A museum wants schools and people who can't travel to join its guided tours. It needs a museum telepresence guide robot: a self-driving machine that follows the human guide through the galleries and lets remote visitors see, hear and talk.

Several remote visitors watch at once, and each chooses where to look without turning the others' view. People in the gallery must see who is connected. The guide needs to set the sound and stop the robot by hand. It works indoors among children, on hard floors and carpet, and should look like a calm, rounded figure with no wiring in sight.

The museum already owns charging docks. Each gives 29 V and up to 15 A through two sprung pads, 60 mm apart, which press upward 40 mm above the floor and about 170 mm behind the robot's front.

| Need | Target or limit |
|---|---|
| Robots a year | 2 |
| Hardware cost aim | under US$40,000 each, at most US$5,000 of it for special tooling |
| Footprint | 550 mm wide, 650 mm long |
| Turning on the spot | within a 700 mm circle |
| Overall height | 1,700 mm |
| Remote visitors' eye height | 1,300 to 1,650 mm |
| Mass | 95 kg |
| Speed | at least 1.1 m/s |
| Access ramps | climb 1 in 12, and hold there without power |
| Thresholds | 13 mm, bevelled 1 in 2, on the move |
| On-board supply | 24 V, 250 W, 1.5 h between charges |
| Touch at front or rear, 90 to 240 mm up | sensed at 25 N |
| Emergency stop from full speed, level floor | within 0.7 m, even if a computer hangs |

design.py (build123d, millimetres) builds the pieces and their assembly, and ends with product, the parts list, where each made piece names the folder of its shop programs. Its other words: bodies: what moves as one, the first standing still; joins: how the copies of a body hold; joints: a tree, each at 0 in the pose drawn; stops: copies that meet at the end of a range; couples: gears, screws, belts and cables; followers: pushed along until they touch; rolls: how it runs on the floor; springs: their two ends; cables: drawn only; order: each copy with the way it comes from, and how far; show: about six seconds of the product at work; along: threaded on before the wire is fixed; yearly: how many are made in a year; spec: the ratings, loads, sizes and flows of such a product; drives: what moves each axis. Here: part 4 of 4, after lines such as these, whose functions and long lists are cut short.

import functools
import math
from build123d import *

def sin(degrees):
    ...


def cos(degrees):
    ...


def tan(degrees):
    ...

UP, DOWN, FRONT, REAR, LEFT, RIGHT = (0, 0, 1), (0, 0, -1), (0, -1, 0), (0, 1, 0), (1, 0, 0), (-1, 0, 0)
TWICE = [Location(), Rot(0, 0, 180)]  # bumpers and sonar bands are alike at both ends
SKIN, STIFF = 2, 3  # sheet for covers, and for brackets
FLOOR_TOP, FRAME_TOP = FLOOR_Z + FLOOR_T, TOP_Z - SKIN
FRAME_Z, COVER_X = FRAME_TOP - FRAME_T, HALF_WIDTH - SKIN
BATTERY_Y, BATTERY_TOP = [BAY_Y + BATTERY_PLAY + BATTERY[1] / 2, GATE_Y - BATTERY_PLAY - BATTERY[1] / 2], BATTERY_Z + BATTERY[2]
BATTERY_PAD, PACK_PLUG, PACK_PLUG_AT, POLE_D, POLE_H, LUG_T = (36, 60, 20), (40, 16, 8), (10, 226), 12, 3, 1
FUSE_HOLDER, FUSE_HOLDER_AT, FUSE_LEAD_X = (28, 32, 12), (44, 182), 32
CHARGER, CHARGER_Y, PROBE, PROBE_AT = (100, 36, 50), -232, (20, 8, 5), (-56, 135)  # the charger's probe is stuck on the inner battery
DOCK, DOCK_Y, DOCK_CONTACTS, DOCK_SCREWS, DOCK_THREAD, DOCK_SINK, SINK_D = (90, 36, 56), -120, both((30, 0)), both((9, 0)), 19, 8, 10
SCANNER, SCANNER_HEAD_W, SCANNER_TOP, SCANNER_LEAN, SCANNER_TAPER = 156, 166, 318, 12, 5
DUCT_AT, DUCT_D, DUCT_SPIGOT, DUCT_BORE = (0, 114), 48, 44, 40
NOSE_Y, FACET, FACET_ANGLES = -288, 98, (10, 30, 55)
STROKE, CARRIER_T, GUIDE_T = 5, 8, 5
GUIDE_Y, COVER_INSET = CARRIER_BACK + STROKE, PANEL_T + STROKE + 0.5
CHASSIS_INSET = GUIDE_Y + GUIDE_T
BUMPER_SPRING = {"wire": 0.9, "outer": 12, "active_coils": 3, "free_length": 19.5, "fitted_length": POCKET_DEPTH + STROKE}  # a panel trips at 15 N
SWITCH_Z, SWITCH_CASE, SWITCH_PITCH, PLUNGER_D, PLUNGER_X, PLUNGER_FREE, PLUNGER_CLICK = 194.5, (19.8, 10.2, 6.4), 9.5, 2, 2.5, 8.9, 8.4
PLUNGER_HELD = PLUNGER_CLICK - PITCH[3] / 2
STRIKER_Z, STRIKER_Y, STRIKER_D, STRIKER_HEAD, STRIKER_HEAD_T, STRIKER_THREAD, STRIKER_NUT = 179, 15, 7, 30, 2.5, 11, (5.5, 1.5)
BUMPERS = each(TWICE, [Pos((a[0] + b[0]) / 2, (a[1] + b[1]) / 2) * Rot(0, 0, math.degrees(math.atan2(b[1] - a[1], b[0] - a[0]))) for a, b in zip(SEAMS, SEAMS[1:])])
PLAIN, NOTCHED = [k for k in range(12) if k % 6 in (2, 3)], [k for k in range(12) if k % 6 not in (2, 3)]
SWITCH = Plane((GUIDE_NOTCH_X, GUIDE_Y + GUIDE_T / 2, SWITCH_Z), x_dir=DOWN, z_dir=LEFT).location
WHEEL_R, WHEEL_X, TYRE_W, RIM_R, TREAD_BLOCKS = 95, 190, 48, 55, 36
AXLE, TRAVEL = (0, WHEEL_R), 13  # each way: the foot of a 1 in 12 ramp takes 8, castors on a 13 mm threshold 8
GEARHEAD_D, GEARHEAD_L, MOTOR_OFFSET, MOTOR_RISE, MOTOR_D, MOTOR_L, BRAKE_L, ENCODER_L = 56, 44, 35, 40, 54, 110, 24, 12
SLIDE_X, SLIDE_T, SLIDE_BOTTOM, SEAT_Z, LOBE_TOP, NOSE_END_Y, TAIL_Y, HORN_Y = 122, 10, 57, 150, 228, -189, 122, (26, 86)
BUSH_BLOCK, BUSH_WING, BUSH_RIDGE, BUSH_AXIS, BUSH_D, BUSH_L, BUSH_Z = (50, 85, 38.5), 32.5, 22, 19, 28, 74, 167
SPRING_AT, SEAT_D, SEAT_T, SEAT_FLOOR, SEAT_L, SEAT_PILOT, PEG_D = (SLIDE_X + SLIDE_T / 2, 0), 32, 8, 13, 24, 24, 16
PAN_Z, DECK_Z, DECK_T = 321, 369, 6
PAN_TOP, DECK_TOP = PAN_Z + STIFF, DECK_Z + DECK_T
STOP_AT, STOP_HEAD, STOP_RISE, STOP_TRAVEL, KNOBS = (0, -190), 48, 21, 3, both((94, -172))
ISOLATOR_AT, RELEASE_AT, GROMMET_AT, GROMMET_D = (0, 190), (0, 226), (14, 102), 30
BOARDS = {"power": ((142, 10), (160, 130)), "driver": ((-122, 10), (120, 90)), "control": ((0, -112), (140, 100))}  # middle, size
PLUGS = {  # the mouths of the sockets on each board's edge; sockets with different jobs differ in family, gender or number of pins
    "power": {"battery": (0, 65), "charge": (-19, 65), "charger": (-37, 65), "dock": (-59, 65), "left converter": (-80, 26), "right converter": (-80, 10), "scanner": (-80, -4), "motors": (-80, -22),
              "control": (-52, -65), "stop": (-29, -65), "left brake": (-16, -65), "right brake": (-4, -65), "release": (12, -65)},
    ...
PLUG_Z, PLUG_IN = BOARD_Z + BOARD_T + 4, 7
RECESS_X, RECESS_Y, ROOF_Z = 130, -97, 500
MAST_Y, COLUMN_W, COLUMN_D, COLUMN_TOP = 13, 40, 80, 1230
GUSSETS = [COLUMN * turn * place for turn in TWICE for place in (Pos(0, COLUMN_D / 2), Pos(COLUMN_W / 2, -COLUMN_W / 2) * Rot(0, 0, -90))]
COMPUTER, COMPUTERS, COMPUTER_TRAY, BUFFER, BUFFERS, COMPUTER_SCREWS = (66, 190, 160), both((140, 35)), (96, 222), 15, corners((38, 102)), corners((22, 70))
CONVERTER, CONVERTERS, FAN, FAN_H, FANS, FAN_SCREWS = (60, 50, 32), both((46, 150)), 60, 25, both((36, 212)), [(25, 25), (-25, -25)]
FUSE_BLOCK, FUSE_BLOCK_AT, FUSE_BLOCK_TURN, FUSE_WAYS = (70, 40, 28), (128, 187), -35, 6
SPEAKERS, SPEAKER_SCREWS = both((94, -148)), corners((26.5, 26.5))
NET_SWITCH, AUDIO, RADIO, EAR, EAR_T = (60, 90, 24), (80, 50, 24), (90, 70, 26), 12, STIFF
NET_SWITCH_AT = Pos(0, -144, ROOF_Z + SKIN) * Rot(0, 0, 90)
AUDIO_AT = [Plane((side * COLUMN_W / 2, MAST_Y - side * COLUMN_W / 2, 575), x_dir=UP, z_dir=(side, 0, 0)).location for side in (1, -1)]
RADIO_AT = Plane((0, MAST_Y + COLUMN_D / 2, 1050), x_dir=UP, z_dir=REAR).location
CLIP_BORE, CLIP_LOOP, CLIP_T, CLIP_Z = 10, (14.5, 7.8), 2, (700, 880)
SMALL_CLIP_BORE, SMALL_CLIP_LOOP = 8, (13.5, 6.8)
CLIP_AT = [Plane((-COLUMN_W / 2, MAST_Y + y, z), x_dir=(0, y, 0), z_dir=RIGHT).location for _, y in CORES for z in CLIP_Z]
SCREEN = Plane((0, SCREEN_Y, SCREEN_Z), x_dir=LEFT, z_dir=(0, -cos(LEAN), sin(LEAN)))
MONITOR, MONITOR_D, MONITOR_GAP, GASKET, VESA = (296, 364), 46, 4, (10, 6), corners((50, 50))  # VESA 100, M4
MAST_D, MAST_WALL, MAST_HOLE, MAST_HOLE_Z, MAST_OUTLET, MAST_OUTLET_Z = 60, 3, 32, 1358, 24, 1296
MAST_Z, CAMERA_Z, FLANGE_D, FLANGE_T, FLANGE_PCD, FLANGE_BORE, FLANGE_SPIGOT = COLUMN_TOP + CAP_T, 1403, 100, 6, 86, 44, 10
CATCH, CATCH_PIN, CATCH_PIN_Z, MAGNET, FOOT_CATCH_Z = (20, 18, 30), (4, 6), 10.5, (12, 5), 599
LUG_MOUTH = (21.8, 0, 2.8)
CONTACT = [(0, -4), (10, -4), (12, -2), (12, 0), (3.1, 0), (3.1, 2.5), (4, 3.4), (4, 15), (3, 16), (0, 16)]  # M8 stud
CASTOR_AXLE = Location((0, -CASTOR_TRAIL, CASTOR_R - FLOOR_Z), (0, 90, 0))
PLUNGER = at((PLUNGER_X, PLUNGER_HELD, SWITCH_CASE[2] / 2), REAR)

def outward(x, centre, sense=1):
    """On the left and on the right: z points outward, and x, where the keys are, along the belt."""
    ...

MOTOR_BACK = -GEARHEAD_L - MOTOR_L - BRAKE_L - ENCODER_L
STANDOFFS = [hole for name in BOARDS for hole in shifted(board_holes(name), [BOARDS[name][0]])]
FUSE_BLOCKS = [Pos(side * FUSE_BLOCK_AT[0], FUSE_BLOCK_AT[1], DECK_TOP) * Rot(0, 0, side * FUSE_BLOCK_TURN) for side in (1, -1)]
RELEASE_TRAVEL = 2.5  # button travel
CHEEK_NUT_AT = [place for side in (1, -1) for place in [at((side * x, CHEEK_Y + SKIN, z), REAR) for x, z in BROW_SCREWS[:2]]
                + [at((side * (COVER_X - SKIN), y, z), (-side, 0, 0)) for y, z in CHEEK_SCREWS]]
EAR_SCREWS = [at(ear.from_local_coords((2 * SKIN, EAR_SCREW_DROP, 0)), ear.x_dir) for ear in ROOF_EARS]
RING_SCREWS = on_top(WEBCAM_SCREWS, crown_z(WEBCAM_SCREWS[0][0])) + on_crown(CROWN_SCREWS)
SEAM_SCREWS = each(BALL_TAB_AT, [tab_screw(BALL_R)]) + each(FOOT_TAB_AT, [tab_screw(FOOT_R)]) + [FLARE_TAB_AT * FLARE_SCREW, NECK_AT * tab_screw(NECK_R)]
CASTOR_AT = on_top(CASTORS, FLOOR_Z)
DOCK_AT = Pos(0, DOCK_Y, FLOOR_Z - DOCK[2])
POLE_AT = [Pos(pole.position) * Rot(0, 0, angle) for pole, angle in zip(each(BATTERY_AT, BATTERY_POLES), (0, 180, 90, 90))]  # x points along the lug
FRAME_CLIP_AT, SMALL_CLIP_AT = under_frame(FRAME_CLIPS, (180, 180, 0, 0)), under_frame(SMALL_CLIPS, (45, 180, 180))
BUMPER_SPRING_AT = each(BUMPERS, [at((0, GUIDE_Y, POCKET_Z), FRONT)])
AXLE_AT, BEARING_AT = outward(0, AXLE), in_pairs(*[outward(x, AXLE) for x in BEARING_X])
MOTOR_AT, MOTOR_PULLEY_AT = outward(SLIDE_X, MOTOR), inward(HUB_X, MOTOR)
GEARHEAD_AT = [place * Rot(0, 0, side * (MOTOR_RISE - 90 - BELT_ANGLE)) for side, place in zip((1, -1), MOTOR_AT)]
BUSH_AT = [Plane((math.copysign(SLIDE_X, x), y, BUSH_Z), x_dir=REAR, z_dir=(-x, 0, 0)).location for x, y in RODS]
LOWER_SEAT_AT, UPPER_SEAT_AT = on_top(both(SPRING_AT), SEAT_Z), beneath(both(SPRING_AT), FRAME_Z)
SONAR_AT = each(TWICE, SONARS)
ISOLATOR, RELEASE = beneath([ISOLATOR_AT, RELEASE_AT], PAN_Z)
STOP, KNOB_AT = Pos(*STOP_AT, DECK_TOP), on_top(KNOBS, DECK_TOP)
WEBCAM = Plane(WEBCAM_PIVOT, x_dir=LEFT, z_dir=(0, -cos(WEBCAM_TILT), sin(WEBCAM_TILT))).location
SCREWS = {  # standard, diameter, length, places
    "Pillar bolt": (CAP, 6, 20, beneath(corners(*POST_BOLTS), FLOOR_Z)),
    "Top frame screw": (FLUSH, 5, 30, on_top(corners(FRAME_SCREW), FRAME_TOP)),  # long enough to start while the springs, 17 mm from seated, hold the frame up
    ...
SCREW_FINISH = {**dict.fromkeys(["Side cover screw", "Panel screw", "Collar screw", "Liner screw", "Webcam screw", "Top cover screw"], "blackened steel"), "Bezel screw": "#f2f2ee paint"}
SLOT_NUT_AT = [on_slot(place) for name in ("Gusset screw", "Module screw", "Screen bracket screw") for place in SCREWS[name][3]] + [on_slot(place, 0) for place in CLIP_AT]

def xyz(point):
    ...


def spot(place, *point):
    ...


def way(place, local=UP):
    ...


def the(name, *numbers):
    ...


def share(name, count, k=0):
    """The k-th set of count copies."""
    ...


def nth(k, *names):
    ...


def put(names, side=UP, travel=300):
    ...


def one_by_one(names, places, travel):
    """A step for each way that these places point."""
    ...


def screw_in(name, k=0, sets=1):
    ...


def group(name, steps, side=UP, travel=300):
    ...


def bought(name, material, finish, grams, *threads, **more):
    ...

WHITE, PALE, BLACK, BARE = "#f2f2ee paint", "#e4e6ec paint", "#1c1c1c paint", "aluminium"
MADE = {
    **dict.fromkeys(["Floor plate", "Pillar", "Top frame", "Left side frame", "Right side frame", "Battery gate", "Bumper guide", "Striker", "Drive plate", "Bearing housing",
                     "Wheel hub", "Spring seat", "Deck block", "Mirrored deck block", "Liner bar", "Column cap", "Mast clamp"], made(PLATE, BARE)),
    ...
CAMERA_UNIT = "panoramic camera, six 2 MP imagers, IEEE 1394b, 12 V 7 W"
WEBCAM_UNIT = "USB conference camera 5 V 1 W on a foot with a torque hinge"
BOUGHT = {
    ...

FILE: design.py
    "Lens retainer": bought(CAMERA_UNIT, "aluminium", "#2a2a2a paint", 6),
    "Lens window": bought(CAMERA_UNIT, "glass", "clear", 5),
    "Webcam foot": bought(WEBCAM_UNIT, "abs", "black plastic", 35),
    "Webcam": bought(WEBCAM_UNIT, "aluminium", "black paint", 50),
    "Webcam ring": bought(WEBCAM_UNIT, "aluminium", BARE, 4),
    "Webcam glass": bought(WEBCAM_UNIT, "glass", "#7c2c38 gloss paint", 0.5),
    "Roof nut": {"bought": "ISO4032 M5"},
    "Screen gasket": bought("self-adhesive EPDM foam tape 10 x 6, 1.3 m", "foam", "black foam", 8),
    "Magnet": {"bought": f"MAGNET {MAGNET[0]}x{MAGNET[1]}"},
    "Ring set screw": {"bought": "ISO4026 M4x10"},
    **dict.fromkeys(["Seam insert", "Ring insert"], {"bought": "INSERT M4x6"}),
    **dict.fromkeys(["Crown insert", "Bezel insert"], {"bought": "INSERT M3x6"}),
    **{name: {"bought": f"{standard} M{d}x{length}", "finish": SCREW_FINISH.get(name, "stainless steel")}
       for name, (standard, d, length, _) in SCREWS.items()},
}

SIDES = ("left", "right")
PANELS = [f"Plain panel-{PLAIN.index(k) + 1}" if k in PLAIN else f"Notched panel-{NOTCHED.index(k) + 1}" for k in range(len(BUMPERS))]
bodies, joints, stops, springs, couples, followers = {"frame": []}, [], [], [], [], []


def joint(name, kind, on, moved, place, axis, **more):
    bodies[name] = moved
    joints.append({"name": name, "type": kind, "on": on, "moves": name, "at": spot(place), "axis": xyz(axis), **more})


for k, side in enumerate(SIDES):
    slide, wheel, motor = f"{side} slide", f"{side} wheel", f"{side} motor"
    joint(slide, "slide", "frame", nth(k, "Drive plate", "Belt guard", "Bearing housing", "Bearing circlip", "Gearmotor", "Belt", "Spring seat", "Lower seat screw")
          + share("Ball bush", 2, k) + share("Bush screw", 8, k) + share("Bearing outer ring", 2, k) + share("Housing screw", 4, k) + share("Motor screw", 4, k) + share("Motor washer", 4, k)
          + share("Guard screw", 2, k), BUSH_AT[2 * k] * Pos(0, 0, BUSH_AXIS), UP, range=[-TRAVEL, TRAVEL], holds_by="load")  # the spring presses the tyre on the floor, which sets the height
    joint(wheel, "hinge", slide, nth(k, "Axle", "Axle spacer", "Wheel pulley", "Wheel hub", "Axle washer", "Axle screw", "Wheel rim", "Tyre")
          + share("Bearing inner ring", 2, k) + share("Key", 2, k) + share("Wheel screw", 4, k), outward(WHEEL_X, AXLE)[k], LEFT)
    joint(motor, "hinge", slide, nth(k, "Gearmotor shaft", "Motor key", "Motor pulley", "Set screw"), MOTOR_AT[k], LEFT)
    couples.append({"follows": motor, "drive": wheel, "between": nth(k, "Motor pulley", "Wheel pulley"), "belt": f"Belt-{k + 1}"})
    stops += [{"joint": slide, "at": end, "between": [f"Drive plate-{k + 1}", pad]} for end, n in ((-TRAVEL, k), (TRAVEL, k + 2)) for pad in share("Travel stop", 2, n)]
    springs.append({"copy": f"Drive spring-{k + 1}", "from": [slide, spot(LOWER_SEAT_AT[k], 0, 0, SEAT_T)], "to": ["frame", spot(UPPER_SEAT_AT[k], 0, 0, SEAT_T)]})
for k, place in enumerate(CASTOR_AT):
    joint(f"castor {k + 1} swivel", "hinge", "frame", nth(k, "Castor fork"), place, UP)
    joint(f"castor {k + 1} wheel", "hinge", f"castor {k + 1} swivel", nth(k, "Castor wheel"), place * CASTOR_AXLE, LEFT)
for k, place in enumerate(BUMPERS):
    bumper, plunger = f"bumper {k + 1}", f"switch plunger {k + 1}"
    joint(bumper, "slide", "frame", [PANELS[k], *nth(k, "Bumper carrier", "Striker", "Striker screw", "Striker nut"), *share("Shoulder screw", 4, k), *share("Panel screw", 4, k)],
          place * Pos(0, GUIDE_Y, STRIKER_Z), way(place, REAR), range=[0, STROKE])  # a push near an edge tilts the panel instead
    joint(plunger, "slide", "frame", nth(k, "Switch plunger"), place * SWITCH * PLUNGER, way(place, REAR), range=[0, PLUNGER_FREE - PLUNGER_HELD])
    followers.append({"joint": plunger, "between": nth(k, "Switch plunger", "Striker"), "toward": 1})
    stops += [{"joint": bumper, "at": 0, "between": [share("Shoulder screw", 4, k)[0], *nth(k, "Bumper guide")]},
              {"joint": bumper, "at": STROKE, "between": nth(k, "Bumper carrier", "Bumper guide")}]
    springs.append({"copy": f"Bumper spring-{k + 1}", "from": ["frame", spot(BUMPER_SPRING_AT[k])], "to": [bumper, spot(BUMPER_SPRING_AT[k], 0, 0, BUMPER_SPRING["fitted_length"])]})
for k, name in enumerate(("speaker volume", "microphone gain")):
    joint(name, "hinge", "frame", nth(k, "Potentiometer shaft", "Knob"), KNOB_AT[k], DOWN, range=[-150, 150], holds_by=nth(k, "Potentiometer shaft", "Potentiometer"))
joint("emergency stop", "slide", "frame", the("Stop button head"), STOP, DOWN, range=[0, STOP_TRAVEL], holds_by=nth(0, "Stop button head", "Stop button"))  # a twist of the head lets it go
joint("isolator", "hinge", "frame", the("Isolator key"), ISOLATOR, UP, range=[0, 90], holds_by=nth(0, "Isolator key", "Isolator"))
joint("brake release", "slide", "frame", the("Brake release button"), RELEASE, UP, range=[0, RELEASE_TRAVEL], holds_by="hand")
joint("webcam tilt", "hinge", "frame", nth(0, "Webcam", "Webcam ring", "Webcam glass"), WEBCAM, RIGHT, range=[-10, 15], holds_by=nth(0, "Webcam", "Webcam foot"))


def drive_unit(k):
    out, back, keyed = way(AXLE_AT[k]), way(AXLE_AT[k], DOWN), way(AXLE_AT[k], LEFT)
    bearings = [nth(2 * k + n, "Bearing inner ring", "Bearing outer ring") for n in range(2)]
    axle = [put(nth(k, "Axle")), put(bearings[0], back, 20), put(bearings[1], out, 90)]
    housing = [put(nth(k, "Bearing housing")), *group(f"{SIDES[k]} axle", axle, back, 130), put(nth(k, "Bearing circlip"), back, 10)]
    return group(f"{SIDES[k]} drive", [
        put(nth(k, "Drive plate")), *group(f"{SIDES[k]} housing", housing, back, 90), *screw_in("Housing screw", k, 2),
        put(share("Ball bush", 2, k), back, 20), *screw_in("Bush screw", k, 2),
        put(nth(k, "Gearmotor", "Gearmotor shaft"), back, 50), put(share("Motor washer", 4, k), out, 10), *screw_in("Motor screw", k, 2),
        put(nth(k, "Axle spacer"), out, 75), put(share("Key", 2, k), keyed, 10), put(nth(k, "Wheel pulley"), out, 70),
        put(nth(k, "Motor key"), keyed, 10), put(nth(k, "Motor pulley"), out, 35), put(nth(k, "Set screw"), keyed, 10),
        {"put": nth(k, "Belt"), "in_place": "wound"},  # the endless belt goes over the motor pulley and sideways onto the wheel pulley; the motor is then slid to tighten it
        put(nth(k, "Belt guard"), DOWN, 50), *screw_in("Guard screw", k, 2),
        put(nth(k, "Wheel hub"), out, 40), put(nth(k, "Axle washer"), out, 10), *screw_in("Axle screw", k, 2),
        put(nth(k, "Wheel rim", "Tyre"), out, 60), *screw_in("Wheel screw", k, 2),
        put(nth(k, "Spring seat"), UP, 30), *screw_in("Lower seat screw", k, 2)], UP, 270)


def bumper_unit(k):
    out, back = way(BUMPERS[k], FRONT), way(BUMPERS[k], REAR)
    unit = [put(nth(k, "Bumper carrier")), *screw_in("Striker screw", k, 12), put(nth(k, "Striker nut"), back, 15),
            put(nth(k, "Bumper spring"), back, 15), put(nth(k, "Bumper guide"), back, 15), put(share("Shoulder screw", 4, k), back, 20),
            put(nth(k, "Bumper switch", "Switch plunger"), back, 15), *screw_in("Switch screw", k, 12), put(nth(k, "Striker"), back, 20)]
    return [*group(f"bumper unit {k + 1}", unit, out, 40), *screw_in("Guide screw", k, 12), put([PANELS[k]], out, 20), *screw_in("Panel screw", k, 12)]


def battery(k):
    return group(f"battery {k + 1}", [put(nth(k, "Battery")), put(share("Ring lug", 2, k), UP, 15), *screw_in("Pole screw", k, 2), put(share("Pole cover", 2, k), UP, 15),
                                      put(the("Battery fuse" if k else "Battery probe"), UP, 15)], REAR, 200)


def cheek(k):
    return group(f"{SIDES[k]} cheek", [put(the(f"{SIDES[k].title()} cheek")), *one_by_one(share("Cheek nut", 4, k), CHEEK_NUT_AT[4 * k:], 5)], UP, 30)


def band(k):
    sonars = [step for n in range(4 * k, 4 * k + 4) for step in (
        put(nth(n, "Sonar", "Sonar face"), way(SONAR_AT[n]), 20), put(nth(n, "Sonar ring"), way(SONAR_AT[n], DOWN), 15))]
    return group(f"sonar band {k + 1}", [put(nth(k, "Sonar band")), *sonars], way(TWICE[k], FRONT), 80)


def computer(k, name):
    return group(name.lower(), [put(the(name)), put(nth(k, "Computer tray"), DOWN, 20), *screw_in("Computer screw", k, 2)], UP, 200)


def sideways(names, travel=30):
    return [put([name], side, travel) for name, side in zip(names, (LEFT, RIGHT))]


base = [
    put(the("Floor plate")), put(share("Travel stop", 4), UP, 15),
    *[put(nth(k, "Castor head", "Castor fork", "Castor wheel"), DOWN, 40) for k in range(4)], put(share("Castor nut", 4), UP, 30),
    *group("dock", [put(the("Dock block")), put(share("Dock contact", 2), DOWN, 20)], DOWN, 20), *screw_in("Dock screw"),
    *group("battery tray", [put(the("Battery tray")), put(share("Gate nut", 2), FRONT, 5)], REAR, 190), *screw_in("Battery screw"),
    put(the("Laser scanner"), UP, 60), *screw_in("Scanner screw"),
    put(the("Ballast slab"), DOWN, 60), *screw_in("Ballast screw"),
    put(the("Charger"), UP, 20), *screw_in("Charger screw"),
    put(share("Guide rod", 4), UP, 20), *screw_in("Rod bolt"), *drive_unit(1), *drive_unit(0),
    put(share("Pillar", 4), UP, 160), *screw_in("Pillar bolt"),
    put(share("Drive spring", 2), UP, 90),
    *group("top frame", [put(the("Top frame")), put(the("Battery pad") + share("Travel stop", 4, 1) + the("Spring seat", 3, 4), DOWN, 20), *screw_in("Upper seat screw"),
                         put(share("Cable clip", 4, 1) + share("Small cable clip", 3), DOWN, 20), *screw_in("Frame clip screw")], UP, 110),  # with the lower harness in its clips
    *screw_in("Top frame screw"), *screw_in("Rod screw"),
    *sideways(nth(0, "Left side frame", "Right side frame")), *screw_in("Side frame screw"),
    put(the("Top cover"), UP, 60), *screw_in("Top cover screw"), put(the("Scanner collar"), UP, 60), *screw_in("Collar screw"),
    put(share("Post", 4), UP, 60), put(the("Cable duct"), UP, 60),
    *group("pan", [put(the("Pan")), put(share("Standoff", len(STANDOFFS)), DOWN, 15), put(nth(0, "Isolator", "Isolator key"), DOWN, 45), put(the("Isolator nut"), UP, 40),
                   put(nth(0, "Brake release", "Brake release button"), DOWN, 35), put(the("Brake release nut"), UP, 30)], UP, 40),
    put(share("Deck block", 2) + share("Mirrored deck block", 2), UP, 50), *screw_in("Post bolt"),
    put(nth(0, "Power board", "Driver board", "Control board"), UP, 50), *screw_in("Board screw"),
    *sideways(share("Side cover", 2)), *screw_in("Side cover screw"), *sideways(share("Side strip", 2)),
    *battery(0), *battery(1), put(the("Battery plug"), REAR, 60), put(the("Battery gate"), REAR, 40), *screw_in("Gate screw"),
    *[step for k in range(12) for step in bumper_unit(k)],
]
deck = [
    put(the("Deck")), put(the("Grommet"), UP, 15),
    put(nth(0, "Stop button", "Stop button head"), UP, 50), put(the("Stop button nut"), DOWN, 40),
    *[put(nth(k, "Potentiometer", "Potentiometer shaft"), DOWN, 30) for k in range(2)], put(share("Potentiometer nut", 2), UP, 25), put(share("Knob", 2), UP, 20),
    put(share("Foot block", 2), UP, 20), *screw_in("Foot block screw"),
    put(the("Column"), UP, 20), *screw_in("Column bolt"), put(share("Slot nut", len(SLOT_NUT_AT)), UP, COLUMN_TOP - DECK_TOP),
    *[put(nth(k, "Gusset"), way(place, REAR), 15) for k, place in enumerate(GUSSETS)], *screw_in("Gusset foot screw"), *screw_in("Gusset screw"),
]
roof = [put(the("Recess roof")), put(share("Speaker nut", 8) + share("Network switch nut", 2), DOWN, 5),
        put(share("Loudspeaker", 2) + the("Network switch"), UP, 20), *screw_in("Speaker screw"), *screw_in("Network switch screw")]
screen = [put(nth(0, "Monitor", "Monitor glass")), put(nth(0, "Left screen bracket", "Right screen bracket"), -SCREEN.z_dir, 20), *screw_in("Monitor screw")]
crown_ring = [put(the("Crown ring")), *one_by_one(share("Crown insert", 4), RING_SCREWS, 10), put(the("Ring insert"), LEFT, 10)]
SEAM_TABS = share("Ball tab", 3) + share("Foot tab", 2) + nth(0, "Flare tab", "Neck tab")


def shell(k):
    inside, out = (RIGHT, LEFT)[k], (LEFT, RIGHT)[k]
    steps = [put(the(f"{SIDES[k].title()} shell")),
             *group(f"{SIDES[k]} bezel rail", [put(nth(k, "Bezel rail")), put(share("Bezel insert", 4, k), SCREEN.z_dir, 10)], inside, 30)]
    for n, name in enumerate(("Neck catch", "Foot catch")):
        steps += group(f"{SIDES[k]} {name.lower()}", [put(nth(k, name)), put(nth(2 * n + k, "Magnet"), inside, 10)], REAR, 20)
    for n, name in enumerate([] if k else SEAM_TABS):
        steps += group(f"seam tab {n + 1}", [put([name]), put(nth(n, "Seam insert"), way(SEAM_SCREWS[n]), 10)], way(SEAM_SCREWS[n], DOWN), 20)
    return group(f"{SIDES[k]} shell", steps, out, 300)


upper_body = [
    *group("deck", deck, UP, 50), *screw_in("Deck bolt"),
    *band(0), *band(1), *sideways(share("Side rail", 2)), *screw_in("Rail screw"),
    put(share("Cable clip", 4), RIGHT, 20), *screw_in("Clip screw"),
    put(the("Amplifier"), LEFT, 20), put(the("Microphone receiver"), RIGHT, 20), put(the("Radio") + share("Antenna", 2), REAR, 20), *screw_in("Module screw"),
    put(share("Converter", 2) + share("Fuse block", 2) + share("Fan", 2), UP, 40), *screw_in("Converter screw"), *screw_in("Fuse block screw"), *screw_in("Fan screw"),
    put(nth(0, "Left stay", "Right stay"), UP, 30), *screw_in("Stay screw"),
    put(share("Buffer", 8), UP, 15), *computer(0, "Navigation computer"), *computer(1, "Video computer"), put(share("Tray nut", 8), UP, 12),
    *cheek(0), *cheek(1), *screw_in("Cheek screw"),
    *group("recess", [put(the("Recess liner")), put(the("Liner bar"), REAR, 20), *screw_in("Liner screw"), *group("roof", roof, UP, 40), *screw_in("Roof screw"),
                      *[put(nth(k, "Roof nut"), way(hole, DOWN), 10) for k, hole in enumerate(EAR_SCREWS)]], UP, 220),
    *screw_in("Liner bar screw"),
    put(the("Brow"), FRONT, 130), *screw_in("Brow screw"),
    *group("screen", screen, FRONT, 120), *screw_in("Screen bracket screw"),
    put(the("Column cap"), UP, 20), *screw_in("Cap screw"), put(the("Mast clamp", 1), UP, 20), put(the("Mast clamp", 2), UP, 20), *screw_in("Clamp bolt"),
    *group("mast", [put(the("Mast")), put(the("Mast flange"), UP, 20), put(the("Panoramic camera") + share("Lens retainer", 6) + share("Lens window", 6), UP, 20),
                    *screw_in("Camera screw"), *group("crown ring", crown_ring, DOWN, 100), put(the("Ring set screw"), LEFT, 12)], UP, 50), *screw_in("Pinch screw"),
    *shell(0), *shell(1), *screw_in("Seam screw"), *screw_in("Crown screw"), put(the("Saddle"), FRONT, 70), *screw_in("Webcam screw"),
    *group("bezel", [put(the("Bezel")), put(the("Screen gasket"), -SCREEN.z_dir, 10)], SCREEN.z_dir, 20), *screw_in("Bezel screw"),
    *sideways(share("Console cover", 2)), *screw_in("Console cover screw"), *screw_in("Shell screw"),
    put(nth(0, "Webcam foot", "Webcam", "Webcam ring", "Webcam glass"), FRONT, 70),
]

joins = [
    *[[f"Bearing inner ring-{n + 1}", f"Axle-{n // 2 + 1}", "press"] for n in range(4)],
    *[[name, plate, "press"] for k, plate in enumerate(nth(0, "Floor plate", "Top frame")) for name in share("Travel stop", 4, k)],
    # Standoffs and sheet nuts are self-clinching: the sheet flows into a groove of their shank
    *[[name, "Pan-1", "press"] for name in share("Standoff", len(STANDOFFS))],
    *[[name, "Battery tray-1", "press"] for name in share("Gate nut", 2)],
    *[[name, "Recess roof-1", "press"] for name in share("Speaker nut", 8) + share("Network switch nut", 2)],
    *[[name, f"{side.title()} cheek-1", "press"] for k, side in enumerate(SIDES) for name in share("Cheek nut", 4, k)],
    ["Battery pad-1", "Top frame-1", "glue"],
    *[[name, "Battery-2", "rests"] for name in nth(0, "Battery plug", "Battery fuse")],
    ["Battery probe-1", "Battery-1", "glue"],
    *[[*nth(k, "Pole cover", "Pole screw"), "press"] for k in range(4)],
    *[[*nth(k, "Knob", "Potentiometer shaft"), "press"] for k in range(2)],
    *[[name, "Left shell-1", "glue"] for name in SEAM_TABS],
    *[[name, f"{side.title()} shell-1", "glue"] for k, side in enumerate(SIDES) for name in nth(k, "Bezel rail", "Neck catch", "Foot catch")],
    *[[f"Magnet-{k + 1}", name, "glue"] for k, name in enumerate(share("Neck catch", 2) + share("Foot catch", 2))],
    # The knurled inserts are pressed in hot
    *[[f"Seam insert-{k + 1}", name, "press"] for k, name in enumerate(SEAM_TABS)],
    *[[name, "Crown ring-1", "press"] for name in share("Crown insert", 4) + the("Ring insert")],
    *[[name, f"Bezel rail-{k + 1}", "press"] for k in range(2) for name in share("Bezel insert", 4, k)],
    *[[name, "Mast-1", "clamp"] for name in share("Mast clamp", 2)],
    *[[*nth(k, "Bearing circlip", "Bearing housing"), "snap"] for k in range(2)],
    ["Mast flange-1", "Mast-1", "weld"],
    # Side strips, screen gasket and webcam are held by acrylic transfer tape
    *[[f"Side strip-{k + 1}", f"{side.title()} side frame-1", "glue"] for k, side in enumerate(SIDES)],
    ["Screen gasket-1", "Bezel-1", "glue"],
    ["Webcam foot-1", "Saddle-1", "glue"],
]

# Supply rails
# - 24 V: two 12 V batteries in series with a 40 A fuse between them, through the battery plug and the isolator to the 30 A fuse of the power board.
# - Dock, a plain supply of 29 V, 15 A: contacts, XT60 socket and 20 A fuse on the power board. It feeds the charger, and through an ideal diode the loads, so their current
#   never passes for charge. The contacts are dead off the dock.
# - Charge, 6 A (0.27 C): the charger, which limits the current and follows the battery's temperature, through a 10 A fuse and a lead of its own to the battery's side of
#   the isolator. With the isolator off the batteries charge and the loads are dead.
# - 24 V loads, 8.5 A: from battery or dock, whichever is higher, through the low-battery cut-off to the fuses of converters, scanner and control board. The controller
#   heads for the dock at 23 V; the cut-off opens after a second under 21.6 V, which sets the brakes and leaves 4 mA, and closes again at 24 V.
# - 24 V motors, 12.5 A rated and 25 A peak: power board, through two relays in series, to the driver board; an H-bridge, limited to 16 A, and one lead for each gearmotor.
#   An amplifier reads each bridge's shunt, at 0.1 V an ampere, for the limit and for the controller.
#   Each relay's coil hangs on a contact of its own in the stop button, and on a watchdog that falls 45 ms after the controller's last pulse. The first relay charges
#   the driver's capacitors through 22 ohm before the second closes; the controller reads both contacts and both relays, and doesn't start if one has stuck.
# - 24 V, 0.5 A: both spring-applied brakes, switched with the second relay's coil. They hold when the stop is pressed, the watchdog falls, or the supply is off.
#   The brake release under the pan frees them for pushing only while it is held. It has a feed of its own from the battery's side of the isolator, through a resettable
#   fuse, so it works with the stop pressed, the isolator off or the cut-off open. Its second contact drops both relays, and the controller reads it on a line of its own.
# - 22 V, 3 A: laser scanner (20.4 to 27.6 V), behind a step-down regulator on the power board that keeps the dock's 29 V from it; its data lead goes to the navigation computer.
# - 24 V, 2 A: control board, which makes 5 V, 1 A for itself, both encoders and both bumper chains, and 5 V, 1 A for the eight sonars, each on its own lead
#   and fired in turn; serial lead to the navigation computer.
# - 12 V, 10 A, left converter and fuse block: navigation computer (5 A), amplifier (2 A), network switch, radio and left fan (1 A each).
# - 12 V, 10 A, right converter and fuse block: video computer (7.5 A, which feeds both cameras), monitor (3 A), microphone receiver and right fan (1 A each).
# Leads are tied into bundles in the base; those of the batteries, the bumpers and the deck have 200 mm in hand, tied back in a hank
def lead(d, colour, *way_points, starts_on="frame"):
    """A cable along straight runs, its corners bent to 3.2 diameters."""
    line = [Vector(p) for p in way_points]
    runs = [(b - a).normalized() for a, b in zip(line, line[1:])]
    through = [(line[0], runs[0])]
    for corner, before, after in zip(line[1:], runs, runs[1:]):
        tangent = 3.2 * d * tan(before.get_angle(after) / 2)
        through += [(corner - before * tangent, before), (corner + after * tangent, after)]
    through.append((line[-1], runs[-1]))
    through = [through[0]] + [b for a, b in zip(through, through[1:]) if (b[0] - a[0]).length > 1]
    return {"d": d, "finish": f"{colour} rubber", "through": [[starts_on if k == 0 else "frame", xyz(p), xyz(t)] for k, (p, t) in enumerate(through)]}


def plug(board, name, run=20, across=0):
    """The straight run into a board's socket."""
    (x, y), size = PLUGS[board][name], BOARDS[board][1]
    out = Vector(math.copysign(1, x), 0) if abs(x) == size[0] / 2 else Vector(0, math.copysign(1, y))
    mouth = Vector(x, y, PLUG_Z) + Vector(BOARDS[board][0]) + out.cross(Vector(UP)) * across
    return [mouth + out * run, mouth - out * PLUG_IN]


def rising(middle, radius, angle, low, high):
    return [(middle[0] + radius * cos(angle), middle[1] + radius * sin(angle), z) for z in (low, high)]


def duct(angle, low, high, from_wall=6.5):
    return rising(DUCT_AT, DUCT_BORE / 2 - from_wall, angle, low, high)


def grommet(angle, low, high):
    return rising(GROMMET_AT, GROMMET_D / 2 - 7.5, angle, low, high)


def into(x, y, z, run):
    """Straight down onto a socket."""
    return [(x, y, z + run), (x, y, z)]


def computer_socket(k, n, run=24, across=0):
    return into(COMPUTERS[k][0] + across, COMPUTERS[k][1] + 24 * n, DECK_TOP + BUFFER + STIFF + COMPUTER[2] + 3, run)


def converter_lead(k, x, y, run):
    return into(CONVERTERS[k][0] + (x, -x)[k], CONVERTERS[k][1] + y, DECK_TOP + CONVERTER[2], run)[::-1]


def on_part(place, *points):
    return [(place * Pos(p)).position for p in points]


def fused(k, n):
    """Up from a way of the left or right fuse block, and in toward the column."""
    side = (1, -1)[k]
    terminal = on_part(FUSE_BLOCKS[k], *[(side * 10 * (n - 2.5), -13, FUSE_BLOCK[2] + rise) for rise in (0, 50)])
    return [*terminal, (side * (50 + 6 * n), 150, 490)]


def switch_lead(k, n):
    """Up out of a bumper's switch, behind the guide."""
    return on_part(BUMPERS[k] * SWITCH, *[(-SWITCH_CASE[0] / 2 - rise, 5, 1.6 + 3.2 * n) for rise in (0, 16)])


def bumper_links(first):
    """From switch to switch: the six contacts of each end are held shut and lie in series, so a broken lead reads as a bump."""
    for k in range(first, first + 5):
        yield lead(3, "grey", *switch_lead(k, 1), *on_part(BUMPERS[k], (FACET / 2 - 5, CHASSIS_INSET + 3, SWITCH_Z + 26)), *switch_lead(k + 1, 0)[::-1])


def in_clip(place, loop, across, down, along=0):
    """A point of a lead in a clip under the top frame, from the middle of its loop."""
    return on_part(place, (loop[0] + across, along, loop[1] + down))[0]


def inboard(side, n):
    """Rearward between the scanner and the rods of the left (1) or the right side (-1), through its two clips."""
    front, rear = (in_clip(place, CLIP_LOOP, *INNER_BUNDLE[n], 10 * side * end) for place, end in zip(FRAME_CLIP_AT[1 - side:], (-1, 1)))
    return [front + Vector(-3 * side, -28), front, rear, rear + Vector(-3 * side, 28)]


def motor_lead(k, n):
    """From a gearmotor's cap, in a loose bow that follows the slide, then between the scanner and the far rods and over the inner battery to the duct: motor, brake and encoder."""
    side, lane = (-1, 1)[k], 89 + 7 * n
    run = inboard(side, n)
    cap, turn = on_part(GEARHEAD_AT[k], *[(8 * (n - 1), MOTOR_OFFSET + 10, MOTOR_BACK - out) for out in (0, lane + MOTOR_BACK + SLIDE_X)])
    bow = [(lane, turn.Y, 126), (lane, -91, 126), (lane, -91, run[0].Z)] if k else [(run[0].X, -85, run[0].Z)]
    return [cap, turn, *bow, *run, (side * lane, 96 + 7 * n, OVER_BATTERY)]


def outboard(n):
    """Through the two clips over the right belt, past the spring and in to the duct's side."""
    x, _, z = in_clip(SMALL_CLIP_AT[1], SMALL_CLIP_LOOP, *OUTER_BUNDLE[n])
    return [(x, -120, z), (x, 114 + 8 * n, z)]


def lug(k):
    return on_part(POLE_AT[k], LUG_MOUTH, Vector(LUG_MOUTH) + Vector(18.2, 0))


def fuse_lead(end):
    """Out of the rear (1) or the front (-1) of the fuse holder."""
    return [(FUSE_LEAD_X, FUSE_HOLDER_AT[1] + end * (FUSE_HOLDER[1] / 2 + run), BATTERY_TOP + POLE_H + LUG_MOUTH[2]) for run in (0, 16)]


def charger_lead(x, n):
    """Up from the charger and into the clip over it."""
    return [*into(x, CHARGER_Y, FLOOR_TOP + CHARGER[2], OVER_BATTERY - FLOOR_TOP - CHARGER[2])[::-1], in_clip(SMALL_CLIP_AT[0], SMALL_CLIP_LOOP, *OUTER_BUNDLE[n], 10)]


def clipped(k, angle):
    """Up through the front or the rear pair of clips."""
    return rising(spot(CLIP_AT[2 * k], CLIP_LOOP[0], 0, CLIP_LOOP[1]), 2.4, angle, CLIP_Z[0] - 26, CLIP_Z[1] + 20)


def sonar_end(k):
    return on_part(SONAR_AT[k], (0, 0, -14), (0, 0, -34))


def monitor_socket(x):
    return on_part(SCREEN.location, (x, -100, -MONITOR_D - 112), (x, -100, -MONITOR_D))


OVER_BATTERY, UNDER_DECK = (BATTERY_TOP + FRAME_Z) / 2, DECK_Z - 10
DOCK_LANE = 82
INNER_BUNDLE = [(-1.2, -1.8), (1.9, 3.1), (-1.4, 2.9), (3.2, 0)]  # motor, brake, encoder and dock lead in their clips, as (across, down)
OUTER_BUNDLE = [(-1.2, 0), (2.6, -0.9), (2.3, 1.8)]  # charger, front bumpers, probe
PACK_ENDS = [[(PACK_PLUG_AT[0] + end * PACK_PLUG[0] / 2, PACK_PLUG_AT[1] + y, BATTERY_TOP + PACK_PLUG[2] / 2) for end in (-1, 1)] for y in (-3.6, 3.6)]  # minus, plus
SWITCH_PORT = (NET_SWITCH_AT.position.Y + NET_SWITCH[0] / 2, ROOF_Z + SKIN + NET_SWITCH[2] / 2)
RADIO_FOOT, AUDIO_X, AUDIO_FOOT = RADIO_AT.position.Z - RADIO[0] / 2, COLUMN_W / 2 + AUDIO[2] / 2, AUDIO_AT[0].position.Z - AUDIO[0] / 2
cables = [
    lead(5, "black", lug(1)[0], *fuse_lead(-1)[::-1]),  # battery link, 6 mm2
    lead(5, "black", *fuse_lead(1), *lug(2)[::-1]),
    lead(5, "black", *lug(0), (-30, *PACK_ENDS[0][0][1:]), PACK_ENDS[0][0]),
    lead(5, "red", lug(3)[0], (-72, *PACK_ENDS[1][0][1:]), PACK_ENDS[1][0]),
    lead(5, "black", PACK_ENDS[0][1], (84, *PACK_ENDS[0][1][1:]), (84, 126, OVER_BATTERY), *duct(40, OVER_BATTERY, 346), (138, 122, 342), *plug("power", "battery", 14, -5.5)),  # battery minus
    lead(5, "red", PACK_ENDS[1][1], (90, *PACK_ENDS[1][1][1:]), (90, 132, OVER_BATTERY), *duct(75, OVER_BATTERY, 350), (36, 160, 350), (32, ISOLATOR_AT[1] - 3, 350), (10, ISOLATOR_AT[1] - 3, 350)),  # battery plus
    lead(5, "red", (10, ISOLATOR_AT[1] + 3, 350), (123, ISOLATOR_AT[1] + 3, 350), *plug("power", "charge", 40)),
    lead(5, "red", (-10.5, ISOLATOR_AT[1], 350), (-34, ISOLATOR_AT[1], 350), (-34, 152, 359), (147, 152, 359), *plug("power", "battery", 24, 5.5)),  # isolator to power board
    *[lead(4, colour, (x, DOCK_Y, DOCK_AT.position.Z + CONTACT[-1][1]), (x, DOCK_Y, 120), (math.copysign(52, x), -90, 120), (math.copysign(DOCK_LANE, x), -90, 120), (math.copysign(DOCK_LANE, x), -90, OVER_BATTERY),
           *inboard(1 if x > 0 else -1, 3), (math.copysign(DOCK_LANE, x), 89, OVER_BATTERY), *duct(270 + x * 1.2, OVER_BATTERY, 342 - x / 10), (83 - x / 8, 110, 341 - x / 10), *plug("power", "dock", 12, -x / 8))
      for (x, _), colour in zip(DOCK_CONTACTS, ("red", "black"))],  # 2.5 mm2
    lead(6, "black", *charger_lead(-42, 0), *outboard(0), *duct(180, OVER_BATTERY, 346, 15), (105, 118, 346), *plug("power", "charger", 20)),  # in, out and minus, 3 x 1.5 mm2
    lead(2.5, "grey", *charger_lead(-28, 2), *outboard(2), (PROBE_AT[0] - 30, PROBE_AT[1], BATTERY_TOP + PROBE[2] / 2), (PROBE_AT[0] - PROBE[0] / 2, PROBE_AT[1], BATTERY_TOP + PROBE[2] / 2)),
    lead(7, "black", *plug("power", "motors")[1:], *plug("driver", "supply")[1:]),  # 2 x 4 mm2
    *[lead(6, "black", *motor_lead(k, 0), *duct(205 + 125 * k, OVER_BATTERY, 347 + 8 * k, 9), (-98 - 48 * k, 100 + 8 * k, 345), *plug("driver", f"{side} motor", 14), starts_on=f"{side} slide")
      for k, side in enumerate(SIDES)],  # 2 x 1.5 mm2
    *[lead(3, "black", *motor_lead(k, 1), *duct(180 + 175 * k, OVER_BATTERY, UNDER_DECK), (127 + 10 * k, 20, UNDER_DECK), (120 + 24 * k, -84, UNDER_DECK), *plug("power", f"{side} brake", 18), starts_on=f"{side} slide")
      for k, side in enumerate(SIDES)],
    # The encoder leads share the motor leads' clips, and are screened, with the screen on the socket's ground pin
    *[lead(4, "grey", *motor_lead(k, 2), *duct(155 - 140 * k, OVER_BATTERY, 348), (-22 + 17 * k, 0, 348), *plug("control", f"{side} encoder", 14), starts_on=f"{side} slide") for k, side in enumerate(SIDES)],
    lead(5, "black", (-14, SCANNER / 2, OVER_BATTERY), *duct(255, OVER_BATTERY, 348), (28, 60, 348), *plug("power", "scanner", 30)),
    lead(5, "blue", (14, SCANNER / 2, OVER_BATTERY), *duct(285, OVER_BATTERY, 330), *grommet(200, 360, 420), (70, 99, 500), (70, 107, 580), *computer_socket(0, 3)),  # scanner data
    *bumper_links(0), *bumper_links(6),
    *[lead(3, "grey", *switch_lead(6 * k, 0), *run, *duct(130 - 25 * k, OVER_BATTERY, 355), (22 + 9 * k, 50, 355), (22 + 9 * k, 0, 348), *plug("control", f"{end} bumpers", 14))
      for k, (end, run) in enumerate((("front", outboard(1)), ("rear", [(150, 138, OVER_BATTERY + 5), (30, 128, OVER_BATTERY + 5)])))],
    *[lead(3, "grey", *sonar_end(k), *plug("control", f"sonar {k + 1}", 16)) for k in range(4)],
    *[lead(3, "grey", *sonar_end(4 + k), *([(100, 166, UNDER_DECK + 4)], [(40, 170, UNDER_DECK + 4)], [], [])[k], (-110 - 4 * k, 166 + 4 * k, UNDER_DECK), (-110 - 4 * k, -60, UNDER_DECK), *plug("control", f"sonar {k + 5}", 40 + 4 * k))
      for k in range(4)],
    lead(4, "yellow", (10.5, STOP_AT[1], PLUG_Z + 6), (113, STOP_AT[1], PLUG_Z + 6), *plug("power", "stop", 60)),
    lead(3.5, "black", (7, RELEASE_AT[1], 343), (70, RELEASE_AT[1], 343), (154, 140, UNDER_DECK), (154, -80, UNDER_DECK), *plug("power", "release", 25)),  # four cores
    lead(4.5, "grey", plug("power", "control")[1], *plug("control", "power")),
    lead(4, "grey", *plug("driver", "logic", 13.5)[::-1], *plug("control", "driver", 13.5)),
    lead(4, "grey", *plug("control", "serial", 14)[::-1], (10, 0, 348), *grommet(270, 348, 420), (76, 88, 500), (76, 83, 580), *computer_socket(0, 2)),
    *[lead(5, "black", *plug("power", f"{side} converter", 20 + 8 * k)[::-1], *grommet(20 + 60 * k, 348, 430 + 8 * k), *converter_lead(k, 14, -14, 23 + 8 * k)[::-1]) for k, side in enumerate(SIDES)],
    *[lead(5, "black", *converter_lead(k, 21, 14, 24), *fused(k, 0)[1::-1]) for k in range(2)],
    *[lead(3, "grey", (x, y + 12, 356), (x, -130, 356), (x / 4, -40, 358), (x / 4, 70, 358), *grommet(320 - 180 * k, 358, 395), (math.copysign(AUDIO_X + 24, x), 92, 470),
           (math.copysign(AUDIO_X, x), 12 + 40 * k, 510), (math.copysign(AUDIO_X, x), 12 + 40 * k, AUDIO_FOOT)) for k, (x, y) in enumerate(KNOBS)],
    *[lead(5, "black", *fused(k, 5), (side * 84, 140, 580), *computer_socket(k, 3, across=-side * 6)) for k, side in enumerate((1, -1))],
    *[lead(2.5, "black", *fused(k, 1)[:2], *into(FANS[k][0] + side * 24, FANS[k][1] - 18, DECK_TOP + FAN_H, 17)) for k, side in enumerate((1, -1))],
    lead(3, "black", *fused(0, 3), (62, 80, SWITCH_PORT[1]), (62, -60, SWITCH_PORT[1]), (38, -85, SWITCH_PORT[1]), (38, *SWITCH_PORT)),
    lead(3, "black", *fused(0, 2), (0, 64, 560), (0, 47, 600), (0, 47, 900), (0, 62, 935), (25, 66, 970), (25, 66, RADIO_FOOT)),
    *[lead(3, "black", *fused(k, 4), (side * 70, 60, 590), (side * 70, 13 - side * 20, 590), (side * (AUDIO_X + AUDIO[2] / 2), 13 - side * 20, 590)) for k, side in enumerate((1, -1))],
    lead(4, "black", *fused(1, 3), (-56, 70, 600), (-60, -20, 630), *clipped(0, 330), *monitor_socket(-34)),
    lead(6, "black", *computer_socket(1, -2, 30)[::-1], *clipped(0, 210), *monitor_socket(-53)),  # DVI
    lead(4, "black", *computer_socket(1, -1, 30)[::-1], *clipped(0, 90), *monitor_socket(-44)),  # touch
    lead(5, "black", *computer_socket(1, 1, 30)[::-1], *clipped(1, 240), (-36, 44, 1130), (-58, 80, 1240), (-40, 80, MAST_OUTLET_Z), (-4, 70, MAST_OUTLET_Z),
         (-4, MAST_Y, MAST_OUTLET_Z), (-4, MAST_Y, CAMERA_Z)),  # panoramic camera
    lead(3.5, "black", *computer_socket(1, 2, 30)[::-1], *clipped(1, 120), (-36, 50, 1130), (-56, 92, 1240), (-30, 92, MAST_OUTLET_Z), (4, 80, MAST_OUTLET_Z),
         (4, MAST_Y, MAST_OUTLET_Z), (4, MAST_Y - 8, MAST_HOLE_Z - 6), *on_part(WEBCAM, (0, 0, -22), (0, 0, -9))),  # webcam
    *[lead(5, "blue", *computer_socket(k, -3)[::-1], (side * 70, -45, 580), (side * 24, -70, SWITCH_PORT[1]), (side * 24, *SWITCH_PORT)) for k, side in enumerate((1, -1))],
    lead(5, "blue", (-38, *SWITCH_PORT), (-38, -80, SWITCH_PORT[1]), (-80, -20, 560), (-62, 40, 640), *clipped(1, 0), (-25, 66, 950), (-25, 66, RADIO_FOOT)),
    lead(3, "grey", *computer_socket(1, 0)[::-1], (-60, 45, 580 + 50), *into(-AUDIO_X, 51, AUDIO_FOOT + AUDIO[0], 22)),  # microphone
    lead(3, "grey", *computer_socket(1, -2, across=7)[::-1], (-40, -42, 640), *into(AUDIO_X, -26, AUDIO_FOOT + AUDIO[0], 25)),  # sound
    *[lead(3, "black", (AUDIO_X, MAST_Y - COLUMN_W / 2 - AUDIO[1] / 2, 548 + 8 * k), (AUDIO_X, -60, 548 + 8 * k), (x, -100, 548), (x, y + 23, 531)) for k, (x, y) in enumerate(SPEAKERS)],
]

SWIVELS = [f"castor {k + 1} swivel" for k in range(4)]
product = {
    "name": "Museum telepresence guide robot",
    "yearly": 2,
    "pieces": {**{name: {"folder": name.lower().replace(" ", "_"), **entry} for name, entry in MADE.items()}, **BOUGHT},
    "bodies": bodies,
    "joins": joins,
    "joints": joints,
    "stops": stops,
    "couples": couples,
    "followers": followers,
    "springs": springs,
    "drives": [{"joint": f"{side} wheel", "by": nth(k, "Gearmotor", "Gearmotor shaft"), "rated": 7, "peak": 14, "speed": 750, "brake": True} for k, side in enumerate(SIDES)],
    "rolls": {"along": list(FRONT), "wheels": [[f"{side} wheel", f"Tyre-{k + 1}"] for k, side in enumerate(SIDES)]
              + [[f"castor {k + 1} wheel", f"Castor wheel-{k + 1}"] for k in range(4)]},
    "cables": cables,
    "order": base + upper_body,
    "show": [
        {"move": {"roll": -300}, "seconds": 1.5},
        {"move": {"roll": -200, **dict.fromkeys(SWIVELS, 180)}, "seconds": 0.7},
        {"move": {"roll": 600}, "seconds": 2.2},
        {"move": {"bumper 3": STROKE, "bumper 4": STROKE, "webcam tilt": 15}, "seconds": 0.6},
        {"move": {"roll": 500, "bumper 3": 0, "bumper 4": 0, "webcam tilt": 0, **dict.fromkeys(SWIVELS, 0)}, "seconds": 0.7},
        {"move": {"roll": 0}, "seconds": 1.5},
    ],
    "spec": {"size": [480, 584, 1545], "grams": 81000, "volts": 24, "watts": 250, "run_hours": 1.5},
}
